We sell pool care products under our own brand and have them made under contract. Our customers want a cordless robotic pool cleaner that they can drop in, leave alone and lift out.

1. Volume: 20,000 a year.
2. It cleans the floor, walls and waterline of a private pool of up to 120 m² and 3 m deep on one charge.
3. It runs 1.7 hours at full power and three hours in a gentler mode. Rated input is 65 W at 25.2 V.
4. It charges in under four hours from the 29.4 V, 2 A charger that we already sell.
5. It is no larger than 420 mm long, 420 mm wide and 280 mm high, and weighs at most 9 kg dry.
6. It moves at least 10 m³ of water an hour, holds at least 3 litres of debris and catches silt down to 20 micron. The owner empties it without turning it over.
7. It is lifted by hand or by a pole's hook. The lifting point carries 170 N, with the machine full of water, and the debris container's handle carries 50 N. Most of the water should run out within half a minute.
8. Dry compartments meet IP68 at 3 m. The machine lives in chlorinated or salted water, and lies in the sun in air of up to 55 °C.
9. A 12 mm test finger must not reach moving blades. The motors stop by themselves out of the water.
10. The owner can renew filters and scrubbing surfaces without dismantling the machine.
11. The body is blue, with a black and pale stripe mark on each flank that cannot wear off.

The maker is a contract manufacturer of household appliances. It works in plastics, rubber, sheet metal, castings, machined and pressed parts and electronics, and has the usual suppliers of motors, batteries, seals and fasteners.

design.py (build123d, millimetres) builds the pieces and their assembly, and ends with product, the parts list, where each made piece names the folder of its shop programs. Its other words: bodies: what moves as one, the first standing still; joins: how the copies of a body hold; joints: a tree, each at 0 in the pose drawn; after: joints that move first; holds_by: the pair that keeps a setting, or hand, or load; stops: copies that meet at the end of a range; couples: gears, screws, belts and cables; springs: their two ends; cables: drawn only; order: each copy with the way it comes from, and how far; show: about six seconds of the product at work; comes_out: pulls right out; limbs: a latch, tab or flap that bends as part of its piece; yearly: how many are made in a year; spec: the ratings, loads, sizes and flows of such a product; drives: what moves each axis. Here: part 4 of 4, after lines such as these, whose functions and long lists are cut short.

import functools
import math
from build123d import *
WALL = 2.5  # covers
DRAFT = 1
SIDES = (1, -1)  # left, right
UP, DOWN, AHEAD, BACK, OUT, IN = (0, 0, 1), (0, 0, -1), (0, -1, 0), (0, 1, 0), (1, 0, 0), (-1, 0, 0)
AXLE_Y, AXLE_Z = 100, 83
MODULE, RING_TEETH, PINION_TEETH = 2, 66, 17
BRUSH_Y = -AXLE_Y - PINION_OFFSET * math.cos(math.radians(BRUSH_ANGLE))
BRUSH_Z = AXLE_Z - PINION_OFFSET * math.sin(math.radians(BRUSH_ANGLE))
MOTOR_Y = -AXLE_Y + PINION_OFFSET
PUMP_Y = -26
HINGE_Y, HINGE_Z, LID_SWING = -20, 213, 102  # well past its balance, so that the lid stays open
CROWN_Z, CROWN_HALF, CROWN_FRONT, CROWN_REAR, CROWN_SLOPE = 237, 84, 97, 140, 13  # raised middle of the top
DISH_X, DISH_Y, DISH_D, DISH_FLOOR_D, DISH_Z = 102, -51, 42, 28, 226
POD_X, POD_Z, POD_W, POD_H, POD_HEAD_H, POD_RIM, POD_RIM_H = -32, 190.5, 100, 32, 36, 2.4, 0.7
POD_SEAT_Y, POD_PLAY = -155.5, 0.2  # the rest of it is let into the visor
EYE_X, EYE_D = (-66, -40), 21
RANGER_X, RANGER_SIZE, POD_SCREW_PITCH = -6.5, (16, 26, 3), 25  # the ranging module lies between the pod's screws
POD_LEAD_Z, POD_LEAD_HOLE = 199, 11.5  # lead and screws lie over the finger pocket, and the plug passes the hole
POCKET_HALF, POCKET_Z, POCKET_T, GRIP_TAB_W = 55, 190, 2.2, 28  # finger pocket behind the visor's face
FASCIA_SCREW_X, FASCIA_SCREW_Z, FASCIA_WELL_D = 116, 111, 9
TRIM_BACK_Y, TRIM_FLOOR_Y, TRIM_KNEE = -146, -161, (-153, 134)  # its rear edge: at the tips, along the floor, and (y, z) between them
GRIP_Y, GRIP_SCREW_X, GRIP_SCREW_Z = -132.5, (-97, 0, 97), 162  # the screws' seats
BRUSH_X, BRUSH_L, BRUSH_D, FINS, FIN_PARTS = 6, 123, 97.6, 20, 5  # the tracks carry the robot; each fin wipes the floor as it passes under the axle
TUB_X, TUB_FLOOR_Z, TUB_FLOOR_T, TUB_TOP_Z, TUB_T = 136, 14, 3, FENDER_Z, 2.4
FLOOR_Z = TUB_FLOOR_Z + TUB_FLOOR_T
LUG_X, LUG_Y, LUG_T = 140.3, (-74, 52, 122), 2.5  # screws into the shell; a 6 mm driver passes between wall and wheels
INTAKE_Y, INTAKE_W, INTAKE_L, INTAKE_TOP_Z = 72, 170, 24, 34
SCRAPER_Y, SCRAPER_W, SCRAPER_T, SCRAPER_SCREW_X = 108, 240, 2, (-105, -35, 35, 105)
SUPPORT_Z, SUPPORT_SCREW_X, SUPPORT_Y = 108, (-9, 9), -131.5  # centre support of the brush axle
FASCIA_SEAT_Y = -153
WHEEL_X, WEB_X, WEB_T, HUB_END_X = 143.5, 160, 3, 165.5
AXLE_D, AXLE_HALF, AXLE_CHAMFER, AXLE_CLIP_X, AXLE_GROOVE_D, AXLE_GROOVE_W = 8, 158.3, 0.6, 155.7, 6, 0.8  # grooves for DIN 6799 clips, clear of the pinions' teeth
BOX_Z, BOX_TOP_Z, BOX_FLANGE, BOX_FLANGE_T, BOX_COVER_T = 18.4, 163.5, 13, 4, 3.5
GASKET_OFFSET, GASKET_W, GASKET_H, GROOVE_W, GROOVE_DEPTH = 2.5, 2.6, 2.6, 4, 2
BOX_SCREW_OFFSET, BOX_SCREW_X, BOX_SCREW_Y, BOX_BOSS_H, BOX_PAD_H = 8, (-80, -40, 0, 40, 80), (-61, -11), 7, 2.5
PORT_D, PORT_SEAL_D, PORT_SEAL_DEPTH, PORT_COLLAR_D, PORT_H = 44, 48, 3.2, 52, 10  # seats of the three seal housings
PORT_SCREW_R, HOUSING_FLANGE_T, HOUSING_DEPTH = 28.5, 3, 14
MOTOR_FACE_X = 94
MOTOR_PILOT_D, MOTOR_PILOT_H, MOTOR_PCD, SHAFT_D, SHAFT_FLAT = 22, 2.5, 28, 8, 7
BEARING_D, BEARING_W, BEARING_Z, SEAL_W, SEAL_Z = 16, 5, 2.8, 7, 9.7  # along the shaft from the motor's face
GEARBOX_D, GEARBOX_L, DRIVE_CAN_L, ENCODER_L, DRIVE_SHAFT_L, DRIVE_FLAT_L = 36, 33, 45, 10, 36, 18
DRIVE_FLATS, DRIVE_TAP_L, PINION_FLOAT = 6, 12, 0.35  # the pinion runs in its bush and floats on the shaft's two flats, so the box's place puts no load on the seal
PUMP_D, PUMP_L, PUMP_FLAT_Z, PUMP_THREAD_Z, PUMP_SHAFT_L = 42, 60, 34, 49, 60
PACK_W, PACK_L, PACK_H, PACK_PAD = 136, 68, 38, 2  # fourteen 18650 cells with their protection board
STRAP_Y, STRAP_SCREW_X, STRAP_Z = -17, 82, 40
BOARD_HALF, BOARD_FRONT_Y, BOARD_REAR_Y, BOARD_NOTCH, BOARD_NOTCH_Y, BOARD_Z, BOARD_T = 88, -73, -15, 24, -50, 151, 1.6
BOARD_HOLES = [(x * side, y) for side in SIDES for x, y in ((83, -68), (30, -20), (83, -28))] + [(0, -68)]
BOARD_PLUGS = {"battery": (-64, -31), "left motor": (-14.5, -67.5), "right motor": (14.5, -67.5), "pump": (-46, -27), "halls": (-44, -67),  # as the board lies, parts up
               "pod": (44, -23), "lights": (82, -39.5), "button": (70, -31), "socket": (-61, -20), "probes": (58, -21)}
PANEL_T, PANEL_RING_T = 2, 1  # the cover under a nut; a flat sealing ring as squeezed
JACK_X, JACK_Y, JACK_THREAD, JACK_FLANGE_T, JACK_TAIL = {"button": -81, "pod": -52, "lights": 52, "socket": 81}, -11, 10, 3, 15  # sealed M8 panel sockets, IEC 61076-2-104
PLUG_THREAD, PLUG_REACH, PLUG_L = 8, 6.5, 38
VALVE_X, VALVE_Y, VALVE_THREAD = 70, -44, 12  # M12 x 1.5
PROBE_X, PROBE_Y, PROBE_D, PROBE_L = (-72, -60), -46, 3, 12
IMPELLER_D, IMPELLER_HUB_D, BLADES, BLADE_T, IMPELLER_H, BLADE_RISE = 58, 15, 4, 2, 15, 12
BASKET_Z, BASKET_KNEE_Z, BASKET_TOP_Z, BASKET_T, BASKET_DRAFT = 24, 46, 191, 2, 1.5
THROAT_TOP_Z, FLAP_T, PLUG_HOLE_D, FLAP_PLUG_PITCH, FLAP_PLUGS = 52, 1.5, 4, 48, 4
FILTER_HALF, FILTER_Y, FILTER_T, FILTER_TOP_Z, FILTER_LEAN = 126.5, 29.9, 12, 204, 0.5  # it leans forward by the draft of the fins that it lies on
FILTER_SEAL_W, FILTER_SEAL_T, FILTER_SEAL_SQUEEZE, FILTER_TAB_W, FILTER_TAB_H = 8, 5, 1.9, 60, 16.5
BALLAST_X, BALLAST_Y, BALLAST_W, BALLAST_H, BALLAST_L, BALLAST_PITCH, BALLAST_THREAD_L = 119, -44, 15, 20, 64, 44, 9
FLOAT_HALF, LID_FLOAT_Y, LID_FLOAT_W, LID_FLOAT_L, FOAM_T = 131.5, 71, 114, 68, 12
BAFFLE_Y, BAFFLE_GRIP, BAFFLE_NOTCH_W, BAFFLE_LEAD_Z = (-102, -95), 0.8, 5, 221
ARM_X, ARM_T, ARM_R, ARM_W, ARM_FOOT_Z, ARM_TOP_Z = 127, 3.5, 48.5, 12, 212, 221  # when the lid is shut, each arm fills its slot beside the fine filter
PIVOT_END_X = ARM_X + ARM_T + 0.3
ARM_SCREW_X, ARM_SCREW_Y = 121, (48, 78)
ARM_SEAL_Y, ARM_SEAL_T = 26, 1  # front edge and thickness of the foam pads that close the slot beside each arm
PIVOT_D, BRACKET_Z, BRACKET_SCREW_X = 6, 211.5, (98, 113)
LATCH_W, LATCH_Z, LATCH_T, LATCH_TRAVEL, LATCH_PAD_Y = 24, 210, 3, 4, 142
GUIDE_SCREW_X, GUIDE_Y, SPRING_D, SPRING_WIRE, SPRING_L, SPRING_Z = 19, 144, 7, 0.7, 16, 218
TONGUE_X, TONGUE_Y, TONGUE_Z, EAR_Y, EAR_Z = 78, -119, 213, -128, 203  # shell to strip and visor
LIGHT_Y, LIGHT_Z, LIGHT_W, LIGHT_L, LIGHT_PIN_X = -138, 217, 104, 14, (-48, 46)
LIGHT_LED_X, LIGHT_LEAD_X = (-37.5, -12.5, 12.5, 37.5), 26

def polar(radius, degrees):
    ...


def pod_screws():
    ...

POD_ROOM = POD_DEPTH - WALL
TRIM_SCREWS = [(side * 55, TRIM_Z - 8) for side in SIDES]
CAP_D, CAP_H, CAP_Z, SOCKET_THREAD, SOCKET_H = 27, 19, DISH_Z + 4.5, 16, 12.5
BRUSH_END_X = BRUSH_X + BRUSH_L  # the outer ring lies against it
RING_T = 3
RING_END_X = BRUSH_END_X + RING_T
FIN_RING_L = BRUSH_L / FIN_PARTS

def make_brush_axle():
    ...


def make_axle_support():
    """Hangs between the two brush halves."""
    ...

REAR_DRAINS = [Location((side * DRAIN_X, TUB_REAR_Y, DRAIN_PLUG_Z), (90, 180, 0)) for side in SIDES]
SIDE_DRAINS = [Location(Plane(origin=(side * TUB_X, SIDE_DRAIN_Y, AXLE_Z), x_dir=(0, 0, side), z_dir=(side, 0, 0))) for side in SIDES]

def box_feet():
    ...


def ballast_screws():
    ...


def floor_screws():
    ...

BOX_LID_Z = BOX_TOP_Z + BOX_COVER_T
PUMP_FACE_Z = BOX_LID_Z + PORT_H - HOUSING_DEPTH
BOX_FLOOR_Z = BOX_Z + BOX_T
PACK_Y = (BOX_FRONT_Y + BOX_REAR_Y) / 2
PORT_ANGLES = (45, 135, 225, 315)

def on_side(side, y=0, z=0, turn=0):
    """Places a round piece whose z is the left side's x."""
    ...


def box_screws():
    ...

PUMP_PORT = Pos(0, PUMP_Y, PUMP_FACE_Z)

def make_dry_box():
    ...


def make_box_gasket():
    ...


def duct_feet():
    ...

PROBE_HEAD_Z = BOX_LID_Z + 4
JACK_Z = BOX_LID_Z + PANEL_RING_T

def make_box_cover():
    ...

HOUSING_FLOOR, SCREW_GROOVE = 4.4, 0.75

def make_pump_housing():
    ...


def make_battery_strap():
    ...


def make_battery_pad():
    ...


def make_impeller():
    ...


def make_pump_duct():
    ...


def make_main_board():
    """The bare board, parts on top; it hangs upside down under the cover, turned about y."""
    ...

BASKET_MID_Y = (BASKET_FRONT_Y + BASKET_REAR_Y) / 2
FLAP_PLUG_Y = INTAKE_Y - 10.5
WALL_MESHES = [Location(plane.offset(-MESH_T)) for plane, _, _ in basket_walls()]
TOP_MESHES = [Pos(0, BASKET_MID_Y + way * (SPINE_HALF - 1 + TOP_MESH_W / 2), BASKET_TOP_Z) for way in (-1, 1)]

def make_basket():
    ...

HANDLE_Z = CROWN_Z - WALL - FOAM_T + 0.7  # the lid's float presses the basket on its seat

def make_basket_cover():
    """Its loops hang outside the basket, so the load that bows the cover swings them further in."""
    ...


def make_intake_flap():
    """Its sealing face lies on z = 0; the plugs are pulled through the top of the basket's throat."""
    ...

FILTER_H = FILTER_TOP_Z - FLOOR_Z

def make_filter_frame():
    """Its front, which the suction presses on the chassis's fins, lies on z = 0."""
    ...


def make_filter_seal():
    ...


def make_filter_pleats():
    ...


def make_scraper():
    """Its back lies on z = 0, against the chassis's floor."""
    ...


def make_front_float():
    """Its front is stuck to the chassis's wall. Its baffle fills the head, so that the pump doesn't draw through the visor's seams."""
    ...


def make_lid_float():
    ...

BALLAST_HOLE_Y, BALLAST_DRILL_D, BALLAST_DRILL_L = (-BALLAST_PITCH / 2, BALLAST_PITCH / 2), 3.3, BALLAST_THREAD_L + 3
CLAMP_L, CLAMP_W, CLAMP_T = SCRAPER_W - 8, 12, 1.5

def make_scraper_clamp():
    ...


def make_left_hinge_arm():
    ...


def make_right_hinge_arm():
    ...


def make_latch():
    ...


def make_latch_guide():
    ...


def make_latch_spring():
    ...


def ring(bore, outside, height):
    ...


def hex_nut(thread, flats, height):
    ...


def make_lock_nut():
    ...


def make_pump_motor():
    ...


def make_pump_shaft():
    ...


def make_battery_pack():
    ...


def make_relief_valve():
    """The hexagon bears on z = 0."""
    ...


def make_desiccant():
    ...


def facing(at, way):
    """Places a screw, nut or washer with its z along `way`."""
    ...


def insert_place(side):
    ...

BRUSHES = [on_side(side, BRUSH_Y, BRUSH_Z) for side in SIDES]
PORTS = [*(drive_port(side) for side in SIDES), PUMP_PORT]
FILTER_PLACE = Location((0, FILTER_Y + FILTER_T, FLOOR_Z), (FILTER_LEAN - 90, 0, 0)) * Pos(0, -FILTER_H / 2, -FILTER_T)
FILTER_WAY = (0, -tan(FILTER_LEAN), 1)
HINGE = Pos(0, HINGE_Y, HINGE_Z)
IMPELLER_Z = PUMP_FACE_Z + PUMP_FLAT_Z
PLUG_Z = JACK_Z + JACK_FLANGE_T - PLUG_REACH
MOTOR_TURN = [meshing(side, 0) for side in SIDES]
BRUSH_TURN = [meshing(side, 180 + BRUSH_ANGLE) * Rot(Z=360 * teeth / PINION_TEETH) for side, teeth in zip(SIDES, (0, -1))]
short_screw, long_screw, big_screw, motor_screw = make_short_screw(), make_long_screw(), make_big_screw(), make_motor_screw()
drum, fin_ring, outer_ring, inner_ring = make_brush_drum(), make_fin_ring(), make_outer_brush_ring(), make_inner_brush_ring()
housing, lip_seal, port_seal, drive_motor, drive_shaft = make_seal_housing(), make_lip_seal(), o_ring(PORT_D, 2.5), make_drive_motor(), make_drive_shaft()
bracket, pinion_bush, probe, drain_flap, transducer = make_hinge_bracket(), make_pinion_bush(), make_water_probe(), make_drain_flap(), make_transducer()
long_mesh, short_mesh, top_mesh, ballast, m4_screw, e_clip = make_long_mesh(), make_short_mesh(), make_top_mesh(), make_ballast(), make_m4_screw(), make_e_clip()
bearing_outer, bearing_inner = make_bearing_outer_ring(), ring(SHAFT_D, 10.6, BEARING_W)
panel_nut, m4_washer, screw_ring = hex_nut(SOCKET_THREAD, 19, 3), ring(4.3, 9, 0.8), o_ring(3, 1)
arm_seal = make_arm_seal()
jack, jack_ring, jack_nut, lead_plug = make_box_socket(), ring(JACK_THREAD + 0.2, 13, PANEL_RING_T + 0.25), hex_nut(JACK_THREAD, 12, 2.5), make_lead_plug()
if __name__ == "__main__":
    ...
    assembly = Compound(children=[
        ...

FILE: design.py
        *[place * turn * Pos(Z=BRUSH_X + (k + 0.5) * FIN_RING_L) * fin_ring for place, turn in zip(BRUSHES, BRUSH_TURN) for k in range(FIN_PARTS)],  # Fin ring
        *[place * turn * Pos(Z=RING_END_X) * outer_ring for place, turn in zip(BRUSHES, BRUSH_TURN)],  # Outer brush ring
        *[place * turn * Pos(Z=BRUSH_X - RING_T) * Rot(X=180) * inner_ring for place, turn in zip(BRUSHES, BRUSH_TURN)],  # Inner brush ring
        BRUSHES[0] * make_brush_axle(),  # Brush axle-1
        *[place * Pos(Z=AXLE_CLIP_X + 0.05) * e_clip for place in BRUSHES],  # Axle clip
        Location() * make_axle_support(),  # Axle support-1
        Location() * make_dry_box(),  # Dry box-1
        Pos(Z=BOX_TOP_Z - GROOVE_DEPTH) * make_box_gasket(),  # Box gasket-1

        Location() * make_box_cover(),  # Box cover-1
        *[place * housing for place in PORTS[:2]],  # Seal housing
        PUMP_PORT * make_pump_housing(),  # Pump housing-1
        *[place * Pos(Z=SEAL_Z) * lip_seal for place in PORTS],  # Lip seal
        *[place * Pos(Z=HOUSING_DEPTH - PORT_SEAL_DEPTH / 2) * port_seal for place in PORTS],  # Housing O-ring
        *[place * Pos(Z=BEARING_Z) * bearing_outer for place in PORTS],  # Bearing outer ring
        *[place * Pos(Z=BEARING_Z) * bearing_inner for place in PORTS],  # Bearing inner ring
        *[place * Rot(Z=90) * drive_motor for place in PORTS[:2]],  # Drive motor
        *[place * turn * drive_shaft for place, turn in zip(PORTS, MOTOR_TURN)],  # Drive motor shaft
        PUMP_PORT * make_pump_motor(),  # Pump motor-1
        PUMP_PORT * make_pump_shaft(),  # Pump motor shaft-1
        Pos(0, PUMP_Y, IMPELLER_Z) * make_impeller(),  # Impeller-1
        Pos(0, PUMP_Y, IMPELLER_Z + IMPELLER_H) * ring(6.4, 12, 1.6),  # Impeller washer-1
        Pos(0, PUMP_Y, IMPELLER_Z + IMPELLER_H + 1.6) * make_lock_nut(),  # Impeller nut-1
        Pos(0, PUMP_Y) * make_pump_duct(),  # Pump duct-1
        Pos(0, PACK_Y, BOX_FLOOR_Z) * make_battery_pack(),  # Battery pack-1
        Pos(0, STRAP_Y, BOX_FLOOR_Z + PACK_H) * make_battery_pad(),  # Battery pad-1
        Pos(0, STRAP_Y, STRAP_Z) * make_battery_strap(),  # Battery strap-1
        Pos(0, PACK_Y - 18, BOX_FLOOR_Z + PACK_H) * make_desiccant(),  # Desiccant-1
        Location((0, 0, BOARD_Z), (0, 180, 0)) * make_main_board(),  # Main board-1
        Pos(JACK_X["button"], JACK_Y, JACK_Z) * jack,  # Box socket for button-1
        Pos(JACK_X["pod"], JACK_Y, JACK_Z) * jack,  # Box socket for pod-1
        Pos(JACK_X["lights"], JACK_Y, JACK_Z) * jack,  # Box socket for lights-1
        Pos(JACK_X["socket"], JACK_Y, JACK_Z) * jack,  # Box socket for charger-1
        *[Pos(x, JACK_Y, BOX_LID_Z - 0.125) * jack_ring for x in JACK_X.values()],  # Box socket sealing ring
        *[Pos(x, JACK_Y, BOX_LID_Z - PANEL_T - 2.5) * jack_nut for x in JACK_X.values()],  # Box socket nut
        Pos(JACK_X["button"], JACK_Y, PLUG_Z) * lead_plug,  # Plug of button-1
        Pos(JACK_X["pod"], JACK_Y, PLUG_Z) * lead_plug,  # Plug of pod-1
        Pos(JACK_X["lights"], JACK_Y, PLUG_Z) * lead_plug,  # Plug of lights-1
        Pos(JACK_X["socket"], JACK_Y, PLUG_Z) * lead_plug,  # Plug of charger-1
        Pos(VALVE_X, VALVE_Y, JACK_Z) * make_relief_valve(),  # Relief vent-1
        Pos(VALVE_X, VALVE_Y, BOX_LID_Z - 0.125) * ring(VALVE_THREAD + 0.2, 16, PANEL_RING_T + 0.25),  # Vent sealing ring-1
        Pos(VALVE_X, VALVE_Y, BOX_LID_Z - PANEL_T - 5) * hex_nut(VALVE_THREAD, 18, 5),  # Vent nut-1
        *[Pos(x, PROBE_Y, PROBE_HEAD_Z) * probe for x in PROBE_X],  # Water probe
        *[Pos(side * BALLAST_X, BALLAST_Y, FLOOR_Z) * ballast for side in SIDES],  # Ballast
        *[facing((*at, TUB_FLOOR_Z), DOWN) * m4_screw for at in ballast_screws()],  # Ballast screw, nylon patch
        Location() * make_front_float(),  # Front float-1
        Pos(0, LID_FLOAT_Y, CROWN_Z - WALL - FOAM_T) * make_lid_float(),  # Lid float-1
        Location() * make_basket(),  # Basket-1
        Location() * make_basket_cover(),  # Basket cover-1
        *[place * long_mesh for place in WALL_MESHES[:2]],  # Long mesh
        *[place * short_mesh for place in WALL_MESHES[2:]],  # Short mesh
        *[place * top_mesh for place in TOP_MESHES],  # Top mesh
        Pos(0, FLAP_PLUG_Y, THROAT_TOP_Z) * make_intake_flap(),  # Intake flap-1
        FILTER_PLACE * make_filter_frame(),  # Filter frame-1
        FILTER_PLACE * make_filter_pleats(),  # Fine filter pleats-1
        FILTER_PLACE * Location((0, 0.12 - FILTER_H / 2, 1 + FILTER_SEAL_W / 2), (90 + DRAFT, 0, 0)) * make_filter_seal(),  # Filter seal-1
        *[place * drain_flap for place in REAR_DRAINS + SIDE_DRAINS],  # Drain flap
        Pos(0, SCRAPER_Y, TUB_FLOOR_Z) * make_scraper(),  # Scraper-1
        Pos(0, SCRAPER_Y, TUB_FLOOR_Z - SCRAPER_T - CLAMP_T) * make_scraper_clamp(),  # Scraper clamp-1
        HINGE * make_left_hinge_arm(),  # Left hinge arm-1
        HINGE * make_right_hinge_arm(),  # Right hinge arm-1
        *[HINGE * Pos(x, 0) * arm_seal for x in (ARM_X - ARM_SEAL_T, ARM_X + ARM_T, -ARM_X, -ARM_X - ARM_T - ARM_SEAL_T)],  # Arm seal
        *[HINGE * Rot(Z=turn) * bracket for turn in (0, 180)],  # Hinge bracket
        *[on_side(side, HINGE_Y, HINGE_Z) * Pos(Z=PIVOT_END_X) * m4_washer for side in SIDES],  # Pivot washer
        Location() * make_latch(),  # Latch-1
        Location() * make_latch_guide(),  # Latch guide-1
        facing((0, LATCH_PAD_Y - SPRING_L, SPRING_Z), BACK) * make_latch_spring(),  # Latch spring-1
        *[on_side(side, HINGE_Y, HINGE_Z) * Pos(Z=PIVOT_END_X + 0.8) * short_screw for side in SIDES],  # Pivot screw
        *[facing((side * x, HINGE_Y, BRACKET_Z), DOWN) * short_screw for side in SIDES for x in BRACKET_SCREW_X],  # Bracket screw
        *[facing((side * ARM_SCREW_X, y, ARM_FOOT_Z), DOWN) * short_screw for side in SIDES for y in ARM_SCREW_Y],  # Arm screw
        *[facing((side * GUIDE_SCREW_X, GUIDE_Y, LATCH_Z + LATCH_T + 0.3 - WALL), DOWN) * short_screw for side in SIDES],  # Guide screw
        *[facing((side * TONGUE_X, TONGUE_Y, TONGUE_Z), DOWN) * short_screw for side in SIDES],  # Strip screw
        *[facing((side * TONGUE_X, EAR_Y + WALL, EAR_Z), BACK) * long_screw for side in SIDES],  # Visor screw
        *[facing((x, POD_SEAT_Y + WALL, z), BACK) * short_screw for x, z in pod_screws()],  # Pod screw
        *[facing((x, GRIP_Y, GRIP_SCREW_Z), AHEAD) * long_screw for x in GRIP_SCREW_X],  # Grip screw
        *[facing((x, TRIM_FLOOR_Y, z), BACK) * short_screw for x, z in TRIM_SCREWS],  # Trim screw
        *[facing((side * FASCIA_SCREW_X, FASCIA_SEAT_Y - WALL, FASCIA_SCREW_Z), AHEAD) * big_screw for side in SIDES],  # Fascia screw
        *[facing((side * LUG_X, y, TUB_TOP_Z - LUG_T), DOWN) * big_screw for side in SIDES for y in LUG_Y],  # Shell screw
        *[facing((*at, TUB_FLOOR_Z), DOWN) * big_screw for at in box_feet()],  # Box screw
        *[facing((*at, TUB_FLOOR_Z - SCRAPER_T - CLAMP_T), DOWN) * long_screw for at in floor_screws()],  # Scraper screw
        *[facing((x, SUPPORT_Y - 3, SUPPORT_Z), AHEAD) * long_screw for x in SUPPORT_SCREW_X],  # Support screw
        *[Pos(*at, BOX_LID_Z + BOX_PAD_H) * long_screw for at in box_screws()],  # Cover screw
        *[place * Pos(*polar(PORT_SCREW_R, angle), HOUSING_DEPTH + HOUSING_FLANGE_T) * short_screw for place in PORTS for angle in PORT_ANGLES],  # Housing screw
        *[place * Pos(*polar(MOTOR_PCD / 2, angle), HOUSING_FLOOR) * motor_screw for place in PORTS for angle in PORT_ANGLES],  # Motor sealing screw
        *[place * Pos(*polar(MOTOR_PCD / 2, angle), HOUSING_FLOOR + SCREW_GROOVE / 2) * screw_ring for place in PORTS for angle in PORT_ANGLES],  # Motor screw O-ring
        *[Pos(*at, BOX_LID_Z + PORT_H + 3) * short_screw for at in duct_feet()],  # Duct screw
        *[facing((*at, BOARD_Z - BOARD_T), DOWN) * short_screw for at in BOARD_HOLES],  # Board screw
        *[Pos(side * STRAP_SCREW_X, STRAP_Y, STRAP_Z + WALL) * long_screw for side in SIDES],  # Strap screw
    ])


# ---------------------------------------------------------------- the product

BLUE, BLACK, WHITE, PALE, GREY = "#2c4f9c plastic", "black plastic", "white plastic", "#e4e6e6 plastic", "dark grey plastic"
POM, GLASS_FILLED = "acetal (POM)", "PBT-GF30"
MADE = {
    "Chassis": ("ABS", "#26282b plastic"), "Upper shell": ("ASA", BLUE), "Lid": ("ASA", BLUE), "Fascia": ("ASA", BLUE), "Grip panel": ("ASA", BLUE), "Trim": ("ASA", PALE),
    "Visor": ("PC", BLACK), "Symbol strip": ("PC", "#3c444a translucent plastic"), "Sensor pod": ("ASA", BLACK), "Outlet ring": ("ASA", BLACK), "Charging cap": ("TPU", BLACK),
    "Left insert": ("ASA", BLACK), "Right insert": ("ASA", BLACK), "Left insert back": ("ASA", PALE), "Right insert back": ("ASA", PALE), "Socket collar": ("silicone", "black rubber"),
    "Drive wheel": ("PP-GF30", GREY), "Idler": ("PP-GF30", GREY), "Wheel disc": ("ASA", "#1c2024 plastic"), "Side cover": ("ASA", "#1c2024 plastic"), "Track": ("TPU", WHITE),
    "Wheel bush": (POM, WHITE), "Retaining disc": (POM, WHITE), "Motor pinion": (POM, WHITE), "Brush pinion": (POM, WHITE), "Pinion bush": ("HDPE", BLACK), "Axle support": (POM, BLACK),
    "Brush drum": ("PP", BLACK), "Fin ring": ("TPE", "black rubber"), "Outer brush ring": (POM, PALE), "Inner brush ring": (POM, PALE), "Brush axle": ("stainless steel 316", "stainless steel"),
    "Dry box": ("PC-ABS", GREY), "Box cover": ("PC-ABS", GREY), "Box gasket": ("silicone", "#c8502c rubber"), "Seal housing": (GLASS_FILLED, BLACK), "Pump housing": ("aluminium A380", "black paint"),
    "Filter seal": ("foam", "black foam"), "Arm seal": ("foam", "black foam"), "Battery strap": ("ABS", PALE),
    "Battery pad": ("foam", "black foam"), "Water probe": ("stainless steel 316", "stainless steel"), "Impeller": ("PP-GF30", BLACK), "Pump duct": ("ABS", BLACK),
    "Main board": ("FR4", "green"), "Light board": ("FR4", "green"), "Basket": ("ABS", WHITE), "Basket cover": ("ABS", WHITE), "Filter frame": ("ABS", WHITE),
    "Long mesh": ("fabric", "light grey fabric"), "Short mesh": ("fabric", "light grey fabric"), "Top mesh": ("fabric", "light grey fabric"),  # polyester mesh of 180 micron
    "Intake flap": ("silicone", "black rubber"), "Drain flap": ("silicone", "black rubber"), "Scraper": ("TPE", "black rubber"), "Scraper clamp": ("stainless steel 316", "stainless steel"),
    "Left hinge arm": (GLASS_FILLED, BLACK), "Right hinge arm": (GLASS_FILLED, BLACK), "Hinge bracket": (POM, BLACK), "Latch": (POM, BLACK), "Latch guide": ("ABS", BLACK),
    "Latch spring": ("stainless steel 304", "stainless steel"),
    "Ballast": ("stainless steel 316", "stainless steel"),
    "Front float": ("foam", "dark grey foam"), "Lid float": ("foam", "dark grey foam"),  # closed-cell polyethylene of 150 kg/m3, which keeps its size at 3 m
}
SCREWS = {
    "TAPPING 2.9x9.5": ["Pivot", "Bracket", "Arm", "Guide", "Strip", "Pod", "Trim", "Housing", "Duct", "Board"],
    "TAPPING 2.9x13": ["Visor", "Grip", "Scraper", "Support", "Cover", "Strap"],
    "TAPPING 4.2x16": ["Wheel", "Fascia", "Shell", "Box"],
}
STAINLESS = {"material": "stainless steel 316", "finish": "stainless steel"}
DRIVE_MOTOR = "planetary gear motor 36 mm, 24 V, 100 rpm, 1 N m, 51:1, encoder, suppressed, long stainless shaft"  # built to order: the stock face, a short motor, a tapped shaft with two flats
PUMP_MOTOR = "brushless motor 42 mm, 24 V, 45 W, 3000 rpm, 0.125 N m, Hall sensors, two ball bearings"
BUTTON = "sealed push button 16 mm, momentary, IP68 to 5 m, operating force 9 N, 2 A, potted lead"
LEADS = {"button": "A, 3 pins, 3 A", "pod": "A, 4 pins, 3 A", "lights": "A, 6 pins, 1.5 A", "charger": "B, 5 pins, 3 A"}  # no plug fits another's socket


def thread(male, d, pitch, start, end, at=(0, 0)):
    return {"male": male, "d": d, "pitch": pitch, "from": [*at, start], "to": [*at, end]}


MOTOR_HOLES = [thread(False, 3, 0.5, 0, -7, polar(MOTOR_PCD / 2, angle)) for angle in PORT_ANGLES]
BOUGHT = {
    "Drive motor": {"bought": DRIVE_MOTOR, "material": "steel and zinc", "finish": "grey zinc steel", "grams": 350, "threads": MOTOR_HOLES},
    "Drive motor shaft": {"bought": DRIVE_MOTOR, **STAINLESS, "grams": 16, "threads": [thread(False, 4, 0.7, DRIVE_SHAFT_L, DRIVE_SHAFT_L - DRIVE_TAP_L)]},
    "Pump motor": {"bought": PUMP_MOTOR, "material": "steel and aluminium", "finish": "blackened steel", "grams": 420, "threads": MOTOR_HOLES},
    "Pump motor shaft": {"bought": PUMP_MOTOR, **STAINLESS, "grams": 25, "threads": [thread(True, 6, 1, PUMP_THREAD_Z, PUMP_SHAFT_L)]},
    "Battery pack": {"bought": "lithium-ion battery pack 25.2 V 4.6 Ah, 7S2P 18650, with protection board and thermistor", "material": "lithium cells", "finish": "#2a7fd0 plastic", "grams": 730},
    "Bearing outer ring": {"bought": "BEARING 688"}, "Bearing inner ring": {"bought": "BEARING 688"},
    "Lip seal": {"bought": "rotary shaft seal 8 x 16 x 7, type AS, FKM, stainless spring, greased", "material": "rubber FKM", "finish": "black rubber", "grams": 2},
    "Housing O-ring": {"bought": "ORING 44x2.5", "material": "rubber EPDM"},
    "Impeller washer": {"bought": "ISO7089 M6", **STAINLESS}, "Impeller nut": {"bought": "ISO7040 M6", **STAINLESS},
    "Pivot washer": {"bought": "ISO7089 M4", **STAINLESS}, "Pinion washer": {"bought": "ISO7089 M4", **STAINLESS}, "Axle clip": {"bought": "DIN6799 6", **STAINLESS},
    **{f"Box socket for {use}": {"bought": f"sealed panel socket M8 {kind}, 30 V, IP68 to 5 m, potted wires", "material": "PBT-GF30", "finish": BLACK, "grams": 4,
                                 "threads": [thread(True, JACK_THREAD, 0.75, 0, 3 - JACK_TAIL), thread(False, PLUG_THREAD, 1, JACK_FLANGE_T, JACK_FLANGE_T - PLUG_REACH - 0.5)]} for use, kind in LEADS.items()},
    **{f"Plug of {use}": {"bought": f"sealed plug M8 {kind}, 30 V, IP68 to 5 m, moulded on its lead", "material": "PBT-GF30", "finish": BLACK, "grams": 4,
                          "threads": [thread(True, PLUG_THREAD, 1, 0, PLUG_REACH)]} for use, kind in LEADS.items()},
    "Box socket sealing ring": {"bought": "flat sealing ring 13 x 10.2 x 1.25", "material": "rubber EPDM", "finish": "black rubber", "grams": 0.1},
    "Box socket nut": {"bought": "panel nut M10 x 0.75, nylon", "material": "PA6", "finish": BLACK, "grams": 0.2, "threads": [thread(False, JACK_THREAD, 0.75, 0, 2.5)]},
    "Relief vent": {"bought": "one-way pressure relief vent M12 x 1.5, opens at 0.3 bar, IP68 to 5 m", "material": "PA6", "finish": BLACK, "grams": 3, "threads": [thread(True, VALVE_THREAD, 1.5, 0, -8)]},
    "Vent sealing ring": {"bought": "flat sealing ring 16 x 12.2 x 1.25", "material": "rubber EPDM", "finish": "black rubber", "grams": 0.1},
    "Vent nut": {"bought": "locknut M12 x 1.5, nylon", "material": "PA6", "finish": BLACK, "grams": 1, "threads": [thread(False, VALVE_THREAD, 1.5, 0, 5)]},
    "Charging socket": {"bought": "sealed charging socket M16 x 1, 2 pins, 30 V 5 A, IP68, potted lead", "material": "PBT-GF30", "finish": BLACK, "grams": 12,
                        "threads": [thread(True, SOCKET_THREAD, 1, 0, -12)]},
    "Button body": {"bought": BUTTON, "material": "PBT-GF30", "finish": BLACK, "grams": 8, "threads": [thread(True, SOCKET_THREAD, 1, 0, -12)]},
    "Button": {"bought": BUTTON, "material": "PBT-GF30", "finish": BLACK, "grams": 1},
    "Panel nut": {"bought": "panel nut M16 x 1, nylon", "material": "PA6", "finish": BLACK, "grams": 1, "threads": [thread(False, SOCKET_THREAD, 1, 0, 3)]},
    "Ultrasonic transducer": {"bought": "underwater ultrasonic transducer 16 mm, 200 kHz", "material": "piezo ceramic in ABS", "finish": "#4a5a60 plastic", "grams": 5},
    "Ranging module": {"bought": "ultrasonic ranging module for two 200 kHz transducers, 3.3 V, trigger and echo", "material": "FR4", "finish": "green", "grams": 2},
    "Sensor potting": {"bought": "polyurethane potting resin, black", "material": "resin", "finish": BLACK, "grams": 22},
    "Light potting": {"bought": "polyurethane potting resin, clear", "material": "resin", "finish": "clear", "grams": 8},
    "Fine filter pleats": {"bought": "pleated polyester filter medium, 10 micron", "material": "polyester felt", "finish": "white fabric", "grams": 45},
    "Desiccant": {"bought": "silica gel sachet 5 g, self-adhesive", "material": "paper", "finish": "#c9a877 paper", "grams": 5},
    "Motor sealing screw": {"bought": "sealing screw M3 x 10, pan head with O-ring groove, nylon patch", **STAINLESS, "grams": 1, "threads": [thread(True, 3, 0.5, 0, -10)]},
    "Motor screw O-ring": {"bought": "ORING 3x1", "material": "rubber EPDM"},
    "Pinion screw, thread lock": {"bought": "ISO7045 M4x10", **STAINLESS}, "Ballast screw, nylon patch": {"bought": "ISO7045 M4x10", **STAINLESS},
    **{f"{use} screw": {"bought": size, **STAINLESS} for size, uses in SCREWS.items() for use in uses},
}
PIECES = {name: {"folder": name.lower().replace(" ", "_"), "material": material, "finish": finish} for name, (material, finish) in MADE.items()} | BOUGHT
PIECES["Ballast"]["threads"] = [thread(False, 4, 0.7, 0, BALLAST_THREAD_L, (0, y)) for y in BALLAST_HOLE_Y]


def run(name, count, first=1):
    return [f"{name}-{k}" for k in range(first, first + count)]


def put(copies, way=None, travel=0, **more):
    step = {"put": [copies] if isinstance(copies, str) else copies, **more}
    return step | ({"from": list(way), "travel": travel} if way else {})


def hinge(name, at, axis=OUT, **more):
    return {"name": name, "type": "hinge", "on": "frame", "moves": name, "at": list(at), "axis": list(axis), **more}


def against(way):
    return [-v for v in way]


HANDS = [("left", 1, OUT), ("right", 2, IN)]  # name, number of its copies, outward
SHAFTS = ["Drive motor shaft-1", "Drive motor shaft-2", "Pump motor shaft-1"]
HOUSINGS = ["Seal housing-1", "Seal housing-2", "Pump housing-1"]


def cartridge(k, motor, way):
    """A motor on its seal housing. A tube through the empty seal seat backs the bearing's inner ring as the shaft goes in; the lip seal comes last, over a fitting sleeve."""
    return {"group": f"cartridge {k}", "steps": [
        put(HOUSINGS[k - 1]), put([f"Bearing outer ring-{k}", f"Bearing inner ring-{k}"], against(way), 20), put(f"Housing O-ring-{k}", against(way), 25),
        put([motor, SHAFTS[k - 1]], against(way), 75), put(run("Motor screw O-ring", 4, 4 * k - 3), way, 40), put(run("Motor sealing screw", 4, 4 * k - 3), way, 40), put(f"Lip seal-{k}", way, 60)]}


def fin_rings(k):
    return run("Fin ring", FIN_PARTS, (k - 1) * FIN_PARTS + 1)


def insert_way(side):
    return tuple(insert_place(side).z_axis.direction)


ORDER = [
    cartridge(1, "Drive motor-1", OUT), cartridge(2, "Drive motor-2", IN), cartridge(3, "Pump motor-1", UP),
    {"group": "box cover", "steps": [
        put("Box cover-1"), put(run("Water probe", 2), UP, 25), put([*run("Box socket sealing ring", 4), "Vent sealing ring-1"], UP, 20),
        put([*(f"Box socket for {use}-1" for use in LEADS), "Relief vent-1"], UP, 30), put([*run("Box socket nut", 4), "Vent nut-1"], DOWN, 20),
        put("Main board-1", DOWN, 20), put(run("Board screw", len(BOARD_HOLES)), DOWN, 20),
        put("@cartridge 3", UP, 85), put(run("Housing screw", 4, 9), UP, 20), put("Impeller-1", UP, 35), put("Impeller washer-1", UP, 20), put("Impeller nut-1", UP, 20)]},
    {"group": "strap", "steps": [put("Battery strap-1"), put("Battery pad-1", DOWN, 30)]},
    {"group": "sealed unit", "steps": [  # finished and tested for leaks as one, by drawing air out through its vent; pack, board and motors are changed in a workshop
        put("Dry box-1"), put("Battery pack-1", UP, 150), put("@strap", UP, 130), put(run("Strap screw", 2), UP, 140), put("Desiccant-1", UP, 110),
        *(step for _, k, way in HANDS for step in (put(f"@cartridge {k}", way, 115), put(run("Housing screw", 4, 4 * k - 3), way, 20))),
        put("Box gasket-1", UP, 10), put("@box cover", UP, 70), put(run("Cover screw", len(box_screws())), UP, 20), put("Pump duct-1", UP, 55), put(run("Duct screw", 3), UP, 55)]},
    *({"group": f"{hand} brush", "steps": [put(f"Brush drum-{k}"), *(put(ring, way, 130) for ring in fin_rings(k)), put(f"Outer brush ring-{k}", way, 20), put(f"Inner brush ring-{k}", against(way), 20)]} for hand, k, way in HANDS),
    *({"group": f"{hand} hinge", "steps": [put(f"Hinge bracket-{k}"), put(f"{hand.title()} hinge arm-1", way, 12), put(f"Pivot washer-{k}", way, 10), put(f"Pivot screw-{k}", way, 15),
        put(f"Arm seal-{2 * k - 1}", against(way), 10), put(f"Arm seal-{2 * k}", way, 10)]} for hand, k, way in HANDS),
    {"group": "strip", "steps": [put("Symbol strip-1"), put("Light board-1", DOWN, 15), put("Light potting-1", in_place="poured")]},
    {"group": "pod", "steps": [put("Sensor pod-1"), put(run("Ultrasonic transducer", 2), BACK, 20), put("Ranging module-1", BACK, 20), put("Sensor potting-1", in_place="poured")]},
    {"group": "visor", "steps": [put("Visor-1"), put("@pod", AHEAD, 20), put(run("Pod screw", 2), BACK, 65)]},
    {"group": "lid", "steps": [put("Lid-1"), put("Lid float-1", DOWN, 45)]},
    {"group": "top", "steps": [
        put("Upper shell-1"),
        *(step for hand, side in (("Left", 1), ("Right", -1)) for step in (put(f"{hand} insert-1", insert_way(side), 10), put(f"{hand} insert back-1", against(insert_way(side)), 12))),
        put(["Charging socket-1"], UP, 30), put(["Button body-1", "Button-1"], UP, 30), put(run("Panel nut", 2), DOWN, 30), put("Socket collar-1", UP, 25), put("Charging cap-1", UP, 25), put("Outlet ring-1", UP, 20),
        put("@strip", (0, -0.2, 1), 25), put(run("Strip screw", 2), DOWN, 25), put("@visor", AHEAD, 70), put(run("Visor screw", 2), BACK, 15),
        *(put(f"@{hand} hinge", path=[[0, 0, -4], [-6 * way[0], 0, 0], [0, 0, -60]]) for hand, _, way in HANDS), put(run("Bracket screw", 4), DOWN, 45), put("@lid", UP, 45), put(run("Arm screw", 4), DOWN, 45),
        put("Latch-1", path=[[0, -18, 0], [0, 0, -55]]), put("Latch spring-1", path=[[0, -6, 0], [0, 0, -55]]), put("Latch guide-1", DOWN, 55), put(run("Guide screw", 2), DOWN, 55)]},
    {"group": "basket cover", "steps": [put(run("Top mesh", 2)), put("Basket cover-1", UP, 35)]},  # cover and basket are moulded over their meshes
    {"group": "basket", "steps": [put(run("Long mesh", 2) + run("Short mesh", 2)), put("Basket-1", DOWN, 140), put("Intake flap-1", UP, 145), put("@basket cover", UP, 20)]},
    {"group": "fine filter", "steps": [put("Filter frame-1"), put("Fine filter pleats-1", BACK, 15), put("Filter seal-1", UP, 20)]},
    {"group": "fascia", "steps": [put("Fascia-1"), put("Trim-1", BACK, 90), put(run("Trim screw", 2), BACK, 60)]},
    put("Chassis-1"), put(run("Drain flap", 2), BACK, 15), *(put(f"Drain flap-{k + 2}", way, 25) for _, k, way in HANDS), put("Scraper-1", DOWN, 10), put("Scraper clamp-1", DOWN, 15), put(run("Scraper screw", 4), DOWN, 20),
    put(run("Ballast", 2), UP, 165), put(run("Ballast screw, nylon patch", 4), DOWN, 20),
    put("Front float-1", path=[[0, 5, 0], [0, 0, 90]]), put("@sealed unit", UP, 165), put(run("Box screw", 4), DOWN, 25), put("@fine filter", FILTER_WAY, 165), put("@basket", UP, 160),
    put([f"Plug of {use}-1" for use in LEADS], UP, 20), put("@top", UP, 100),  # the top is held over the chassis while its four leads are plugged in
    *(put(run("Shell screw", 3, 3 * k - 2), path=[[0, 0, -22], [40 * way[0], 0, 0]]) for _, k, way in HANDS),
    put("Axle support-1", AHEAD, 60), put(run("Support screw", 2), AHEAD, 60), put("@left brush", AHEAD, 100), put("@right brush", AHEAD, 100),
    *(step for _, k, way in HANDS for step in (
        put([f"Pinion bush-{k}", f"Pinion bush-{k + 2}"], way, 40), put(f"Brush pinion-{k}", way, 55), put(f"Motor pinion-{k}", way, 55), put(f"Pinion washer-{k}", way, 45), put(f"Pinion screw, thread lock-{k}", way, 50))),
    put("Brush axle-1", OUT, 330), *(put(f"Axle clip-{k}", path=[[0, -12 * way[0], 0], [20 * way[0], 0, 0]]) for _, k, way in HANDS),
    put("Grip panel-1", AHEAD, 45), put(run("Grip screw", 3), AHEAD, 45), put("@fascia", AHEAD, 95), put(run("Fascia screw", 2), AHEAD, 45),
    *(step for _, k, way in HANDS for step in (
        put([f"Wheel bush-{k}", f"Wheel bush-{k + 2}"], way, 35), put([f"Drive wheel-{k}", f"Idler-{k}"], way, 35), put([f"Retaining disc-{k}", f"Retaining disc-{k + 2}"], way, 30),
        put([f"Wheel screw-{k}", f"Wheel screw-{k + 2}"], way, 35), put(f"Track-{k}", way, 45), put([f"Wheel disc-{k}", f"Wheel disc-{k + 2}"], way, 35), put(f"Side cover-{k}", way, 65))),
]


def cable(d, *points, finish="black rubber"):
    """Each point is (place, direction); no lead crosses a joint."""
    return {"d": d, "finish": finish, "through": [["frame", list(at), list(way)] for at, way in points]}


def plug(name):
    """The mouth of a plug on the hanging main board, entered from below."""
    x, y = BOARD_PLUGS[name]
    return (-x, y, BOARD_Z - BOARD_T - 8), UP


def pigtail(name, *between):
    """From the back of a socket in the box's cover, round in a loop to its plug on the board."""
    x, (end, _) = JACK_X[name], plug(name)
    loop = (((x + end[0]) / 2, (JACK_Y + end[1]) / 2, end[2] - math.dist((x, JACK_Y), end[:2]) / 2), (end[0] - x, end[1] - JACK_Y, 0))
    return cable(2.4, ((x, JACK_Y, JACK_Z - JACK_TAIL), DOWN), ((x, JACK_Y, end[2]), DOWN), *(between or [loop]), plug(name))


def into_plug(name):
    x, top = JACK_X[name], PLUG_Z + PLUG_L
    return [((x, JACK_Y - 15, top + 15), BACK), ((x, JACK_Y, top), DOWN)]


def deck_lead(side, drop, name):
    """From the socket or button under the deck to its plug, with slack enough to hold the shell 150 mm up."""
    turns = [((DISH_X, DISH_Y, DISH_Z - drop), DOWN), ((DISH_X + 2, -37, 190), BACK), ((DISH_X + 8, -10, 184), BACK), ((DISH_X + 16, 3, 193), (0.6, 0, 1)), ((DISH_X + 20, -12, 203), AHEAD),
             ((DISH_X + 18, -62, 190), AHEAD), ((DISH_X - 4, -84, 188), IN), ((DISH_X - 22, -68, 196), (0, 1, 0.6))]
    return [((side * x, y, z), (side * u, v, w)) for (x, y, z), (u, v, w) in turns] + into_plug(name)


def over_baffle(name):
    """Through its notch in the front float's baffle, and on to its plug."""
    return [*(((JACK_X[name], y, BAFFLE_LEAD_Z), BACK) for y in (BAFFLE_Y[0] - 2, BAFFLE_Y[1] + 1)), *into_plug(name)]


def motor_lead(side, hand):
    """With a loop, so that it is plugged in while the cover is held 120 mm up."""
    turns = [((11, MOTOR_Y - 3, AXLE_Z + 20), UP), ((23, -53, 115), OUT), ((50, -52, 108), OUT), ((76, -54, 106), OUT), ((89, -62, 117), (0, -0.6, 1)), ((76, -71, 127), IN), ((28, -70, 128), IN)]
    return [((side * x, y, z), (side * u, v, w)) for (x, y, z), (u, v, w) in turns] + [plug(f"{hand} motor")]


# Battery rail: 25.2 V (29.4 V full) from the pack's protection board, 2.6 A in use, fused at 6.3 A; lead to J1, with the pack's thermistor.
#   A latch (LTC2955) switches the whole rail: a press of the button turns it on, and holding it for half a second cuts drives and logic without the controller.
#   The controller lets go of the latch at the end of a run; the board then takes a few microamperes.
#   Left and right drive motor: 0.4 A each in use, 0.65 A rated, limited to 1.4 A, by a DRV8871 each; six-core leads to J2 and J3 carry their encoders too.
#   Pump motor: 1.8 A in use, 2.1 A at its rated torque, limited to 3 A by the DRV8316 (8 A peak), which reports its faults; phases to J4, Hall sensors to J5.
#   Charger: 29.4 V, 2 A, from the socket to J9, through a 3.15 A fuse and a diode with a bleeder; the controller holds the drivers off while it senses it.
# Logic rail: 3.3 V, 1 A, from the step-down converter: controller, inertial sensor, encoders, Halls, sensor pod (J6), lights (J7), water probes (J10). The button goes to the latch (J8).
#   A short press or dry probes stop all three motors too.
PUMP_PLUG_Z = PUMP_FACE_Z - PUMP_L + 5.5
RANGER_Y = POD_SEAT_Y - POD_ROOM + RANGER_SIZE[2]  # the module's back
CABLES = [
    cable(4.5, ((55, -30, BOX_FLOOR_Z + PACK_H), UP), ((55, -29.5, 74), UP), ((41, -28, 88), IN), ((0, -28.5, 84), IN), ((-14, -15, 82), BACK), ((0, -1.5, 82), OUT), ((52, -3, 84), OUT),
          ((68, -18, 110), (0, -0.7, 1)), plug("battery"), finish="red rubber"),  # with a loop, like the motors' leads
    *(cable(4, *motor_lead(side, hand)) for side, hand in zip(SIDES, ("left", "right"))),
    cable(4.5, ((PUMP_D / 2 + 0.3, PUMP_Y + 2.5, PUMP_PLUG_Z), OUT), plug("pump")),
    cable(3, ((PUMP_D / 2 + 0.3, PUMP_Y - 3, PUMP_PLUG_Z), OUT), ((40, -50, 120), (0.2, -1, 0.6)), plug("halls")),
    pigtail("button"), pigtail("pod"), pigtail("socket"), pigtail("lights", ((25, -6, 96), IN), ((-45, -12, 96), (-1, -0.3, 0))),
    cable(4, *deck_lead(-1, 20, "button")), cable(4, *deck_lead(1, 16, "socket")),
    *(cable(1.2, ((x, POD_SEAT_Y - 1.9, POD_Z), (1, 0.1, way)), ((x + 14, POD_SEAT_Y - 1.2, POD_Z + way * 4), OUT), ((RANGER_X - 10, POD_SEAT_Y - 1.4, POD_Z + way * 4), OUT),
            ((RANGER_X - 5, RANGER_Y, POD_Z + way * 4), AHEAD)) for x, way in zip(EYE_X, SIDES)),
    cable(4, ((RANGER_X, RANGER_Y, POD_LEAD_Z), BACK), ((RANGER_X, POD_SEAT_Y + WALL, POD_LEAD_Z), BACK), ((8, -139, 197), OUT), ((44, -139, 197), OUT), ((60, -123, 193), BACK), ((44, -108, 188), IN),
          ((-30, -114, 188), IN), ((-51, -120, 206), UP), *over_baffle("pod")),
    cable(4, ((LIGHT_LEAD_X, LIGHT_Y + 3.2, LIGHT_Z - BOARD_T), DOWN), ((13, -135, 203), IN), ((-26, -143, 203), IN), ((-40, -130, 201), BACK), ((-26, -118, 198), OUT), ((38, -119, 196), OUT),
          ((52, -119, 208), UP), *over_baffle("lights")),
    *(cable(1.2, ((x, PROBE_Y + 1.5, PROBE_HEAD_Z - PROBE_L + 1), BACK), ((x, -17, 155), BACK), ((x, -11.5, 147), DOWN), (((x + plug("probes")[0][0]) / 2, -16, 136), AHEAD), plug("probes")) for x in PROBE_X),  # their push-on receptacles are left undrawn
    cable(1.2, ((DISH_X + 1.8, DISH_Y, CAP_Z + CAP_H), OUT), ((DISH_X + 19, DISH_Y - 3, CAP_Z + 12), DOWN), ((DISH_X + 17, DISH_Y - 3, CAP_Z + 0.1), DOWN)),  # the cap's tether; its eyes swivel on the stud and under the collar and are left undrawn
]

GEAR_RATIO = RING_TEETH / PINION_TEETH
product = {
    "name": "Cordless tracked robotic pool cleaner",
    "yearly": 20000,
    "pieces": PIECES,
    "bodies": {
        "frame": [],
        **{f"{hand} wheel": [f"Drive wheel-{k}", f"Wheel disc-{k}"] for hand, k, _ in HANDS},
        **{f"{hand} idler": [f"Idler-{k}", f"Wheel disc-{k + 2}"] for hand, k, _ in HANDS},
        **{f"{hand} pinion": [f"Motor pinion-{k}", f"Drive motor shaft-{k}", f"Pinion washer-{k}", f"Pinion screw, thread lock-{k}", f"Bearing inner ring-{k}"] for hand, k, _ in HANDS},
        **{f"{hand} brush": [f"{name}-{k}" for name in ("Brush pinion", "Brush drum", "Outer brush ring", "Inner brush ring")] + fin_rings(k) for hand, k, _ in HANDS},
        "impeller": ["Pump motor shaft-1", "Impeller-1", "Impeller washer-1", "Impeller nut-1", "Bearing inner ring-3"],
        "lid": ["Lid-1", "Lid float-1", "Left hinge arm-1", "Right hinge arm-1", "Latch guide-1", "Latch spring-1", *run("Arm seal", 4), *run("Arm screw", 4), *run("Guide screw", 2)],
        "latch": ["Latch-1"],
        "basket": ["Basket-1", "Basket cover-1", *run("Long mesh", 2), *run("Short mesh", 2), *run("Top mesh", 2), "Intake flap-1"],
        "fine filter": ["Filter frame-1", "Fine filter pleats-1", "Filter seal-1"],
        "cap": ["Charging cap-1"],
        "button": ["Button-1"],
    },

    "joins": [
        *([f"{name}-{k}", housing, "press"] for k, housing in enumerate(HOUSINGS, 1) for name in ("Lip seal", "Bearing outer ring")),
        *([f"Bearing inner ring-{k}", shaft, "press"] for k, shaft in enumerate(SHAFTS, 1)),  # a sliding fit with retaining compound
        *([wheel, disc, "snap"] for wheel, disc in zip(run("Drive wheel", 2) + run("Idler", 2), run("Wheel disc", 4))),
        *([ring, f"Brush drum-{k}", "press"] for k in (1, 2) for ring in (*fin_rings(k), f"Outer brush ring-{k}", f"Inner brush ring-{k}")),  # the end rings are a keyed push fit, shut in by support and pinion
        *([f"Axle clip-{k}", "Brush axle-1", "snap"] for k in (1, 2)),
        *([part, "Chassis-1", "snap"] for part in run("Side cover", 2) + run("Drain flap", 4)),
        *([f"{hand} insert back-1", f"{hand} insert-1", "weld"] for hand in ("Left", "Right")),  # ultrasonic; the energy director melts away and is left undrawn
        *([probe, "Box cover-1", "glue"] for probe in run("Water probe", 2)),  # sealed in with epoxy
        *([part, "Sensor potting-1", "glue"] for part in ("Sensor pod-1", "Ranging module-1", *run("Ultrasonic transducer", 2))),
        *([part, "Light potting-1", "glue"] for part in ("Symbol strip-1", "Light board-1")),
        *(["Basket-1", mesh, "overmould"] for mesh in run("Long mesh", 2) + run("Short mesh", 2)), *(["Basket cover-1", mesh, "overmould"] for mesh in run("Top mesh", 2)),
        ["Basket cover-1", "Basket-1", "snap"], ["Intake flap-1", "Basket-1", "snap"], ["Fine filter pleats-1", "Filter frame-1", "glue"],
        *([f"Arm seal-{2 * k - inner}", f"{hand.title()} hinge arm-1", "glue"] for hand, k, _ in HANDS for inner in (1, 0)),  # by waterproof adhesive tape
        ["Front float-1", "Chassis-1", "glue"], ["Lid float-1", "Lid-1", "glue"], ["Filter seal-1", "Filter frame-1", "glue"],  # by waterproof adhesive tape
        ["Outlet ring-1", "Upper shell-1", "snap"], ["Desiccant-1", "Battery pack-1", "glue"], ["Battery pad-1", "Battery strap-1", "glue"], ["Socket collar-1", "Charging socket-1", "press"],
    ],
    "joints": [
        *(hinge(f"{hand} {name}", (way[0] * x, y, z)) for hand, _, way in HANDS for name, x, y, z in (
            ("wheel", WEB_X, -AXLE_Y, AXLE_Z), ("idler", WEB_X, AXLE_Y, AXLE_Z), ("pinion", MOTOR_FACE_X, MOTOR_Y, AXLE_Z), ("brush", BRUSH_END_X, BRUSH_Y, BRUSH_Z))),
        hinge("impeller", (0, PUMP_Y, PUMP_FACE_Z), DOWN),  # clockwise from above, it drives the water up
        hinge("lid", (0, HINGE_Y, HINGE_Z), range=[0, LID_SWING], after={"latch": LATCH_TRAVEL}, holds_by=["Latch-1", "Upper shell-1"]),
        {"name": "latch", "type": "slide", "on": "lid", "moves": "latch", "at": [0, LATCH_PAD_Y, LATCH_Z], "axis": list(AHEAD), "range": [0, LATCH_TRAVEL]},
        {"name": "basket", "type": "slide", "on": "frame", "moves": "basket", "at": [0, BASKET_MID_Y, BASKET_Z], "axis": list(UP), "range": [0, 220], "comes_out": True, "holds_by": "hand", "after": {"lid": LID_SWING}},
        {"name": "fine filter", "type": "slide", "on": "frame", "moves": "fine filter", "at": [0, FILTER_Y, FLOOR_Z], "axis": list(FILTER_WAY), "range": [0, 225], "comes_out": True, "holds_by": "hand", "after": {"lid": LID_SWING}},
        {"name": "cap", "type": "slide", "on": "frame", "moves": "cap", "at": [DISH_X, DISH_Y, CAP_Z], "axis": list(UP), "range": [0, 15], "comes_out": True, "holds_by": ["Charging cap-1", "Charging socket-1"]},
        {"name": "button", "type": "slide", "on": "frame", "moves": "button", "at": [-DISH_X, DISH_Y, DISH_Z], "axis": list(DOWN), "range": [0, 2]},
    ],
    "stops": [
        {"joint": "lid", "at": 0, "between": ["Lid-1", "Upper shell-1"]}, {"joint": "lid", "at": LID_SWING, "between": ["Left hinge arm-1", "Upper shell-1"]},
        {"joint": "latch", "at": 0, "between": ["Latch-1", "Lid-1"]}, {"joint": "latch", "at": LATCH_TRAVEL, "between": ["Latch-1", "Latch guide-1"]},
        {"joint": "basket", "at": 0, "between": ["Basket-1", "Chassis-1"]}, {"joint": "fine filter", "at": 0, "between": ["Filter frame-1", "Chassis-1"]},
    ],
    "couples": [couple for hand, k, _ in HANDS for couple in (
        {"follows": f"{hand} pinion", "drive": f"{hand} wheel", "ratio": GEAR_RATIO, "between": [f"Motor pinion-{k}", f"Drive wheel-{k}"]},
        {"follows": f"{hand} brush", "drive": f"{hand} wheel", "ratio": GEAR_RATIO, "between": [f"Brush pinion-{k}", f"Drive wheel-{k}"]},
        {"follows": f"{hand} idler", "drive": f"{hand} wheel", "between": [f"Idler-{k}", f"Drive wheel-{k}"], "belt": f"Track-{k}"})],
    "springs": [{"copy": "Latch spring-1", "from": ["lid", [0, LATCH_PAD_Y - SPRING_L, SPRING_Z]], "to": ["latch", [0, LATCH_PAD_Y, SPRING_Z]]}],
    "drives": [
        *({"joint": f"{hand} wheel", "by": [f"Drive motor-{k}", f"Drive motor shaft-{k}"], "rated": 3.4, "peak": 7, "speed": 130} for hand, k, _ in HANDS),
        {"joint": "impeller", "by": ["Pump motor-1", "Pump motor shaft-1"], "rated": 0.125, "peak": 0.17, "speed": 18000},
    ],
    "limbs": [
        {"name": "intake flap", "of": "Intake flap-1", "box": [[-INTAKE_W, 5, -1], [INTAKE_W, 30, 3]], "at": [0, FLAP_PLUG_Y + 5, THROAT_TOP_Z + FLAP_T], "axis": list(OUT), "range": [0, 70]},
    ],
    "cables": CABLES,
    "order": ORDER,
    "show": [
        {"move": {"left wheel": 270, "right wheel": 270, "impeller": 2700, "intake flap": 60}, "seconds": 2, "steady": True},
        {"move": {"left wheel": 400, "right wheel": 140, "impeller": 4050}, "seconds": 1, "steady": True},
        {"move": {"latch": LATCH_TRAVEL, "intake flap": 0}, "seconds": 0.4},
        {"move": {"lid": LID_SWING}, "seconds": 1.1},
        {"move": {"latch": 0, "basket": 200}, "seconds": 1.5},
    ],
    "spec": {
        "grams": 8000, "volts": 25.2, "watts": 65, "ip": 68, "depth_m": 3, "ambient": 55, "run_hours": 1.7,  # at full power; three hours in the economy mode
        "flows": [{"of": "water", "in": [0, INTAKE_Y, TUB_FLOOR_Z + 2], "out": [0, PUMP_Y + 24, CROWN_Z + 6.5], "open": {"intake flap": 60}}],
        "loads": [{"on": "Basket cover-1", "newtons": 50, "way": list(UP), "at": [0, BASKET_MID_Y, HANDLE_Z]},
                  {"on": "Visor-1", "newtons": 170, "way": list(UP), "at": [0, GRIP_Y - 12, POCKET_Z]},  # lifted out by the grip, full of water
                  {"on": "Visor-1", "newtons": 170, "way": [0, -0.83, 0.56], "at": [0, POD_SEAT_Y + WALL, POCKET_Z - 6]}],  # and hanging from it
    },
}
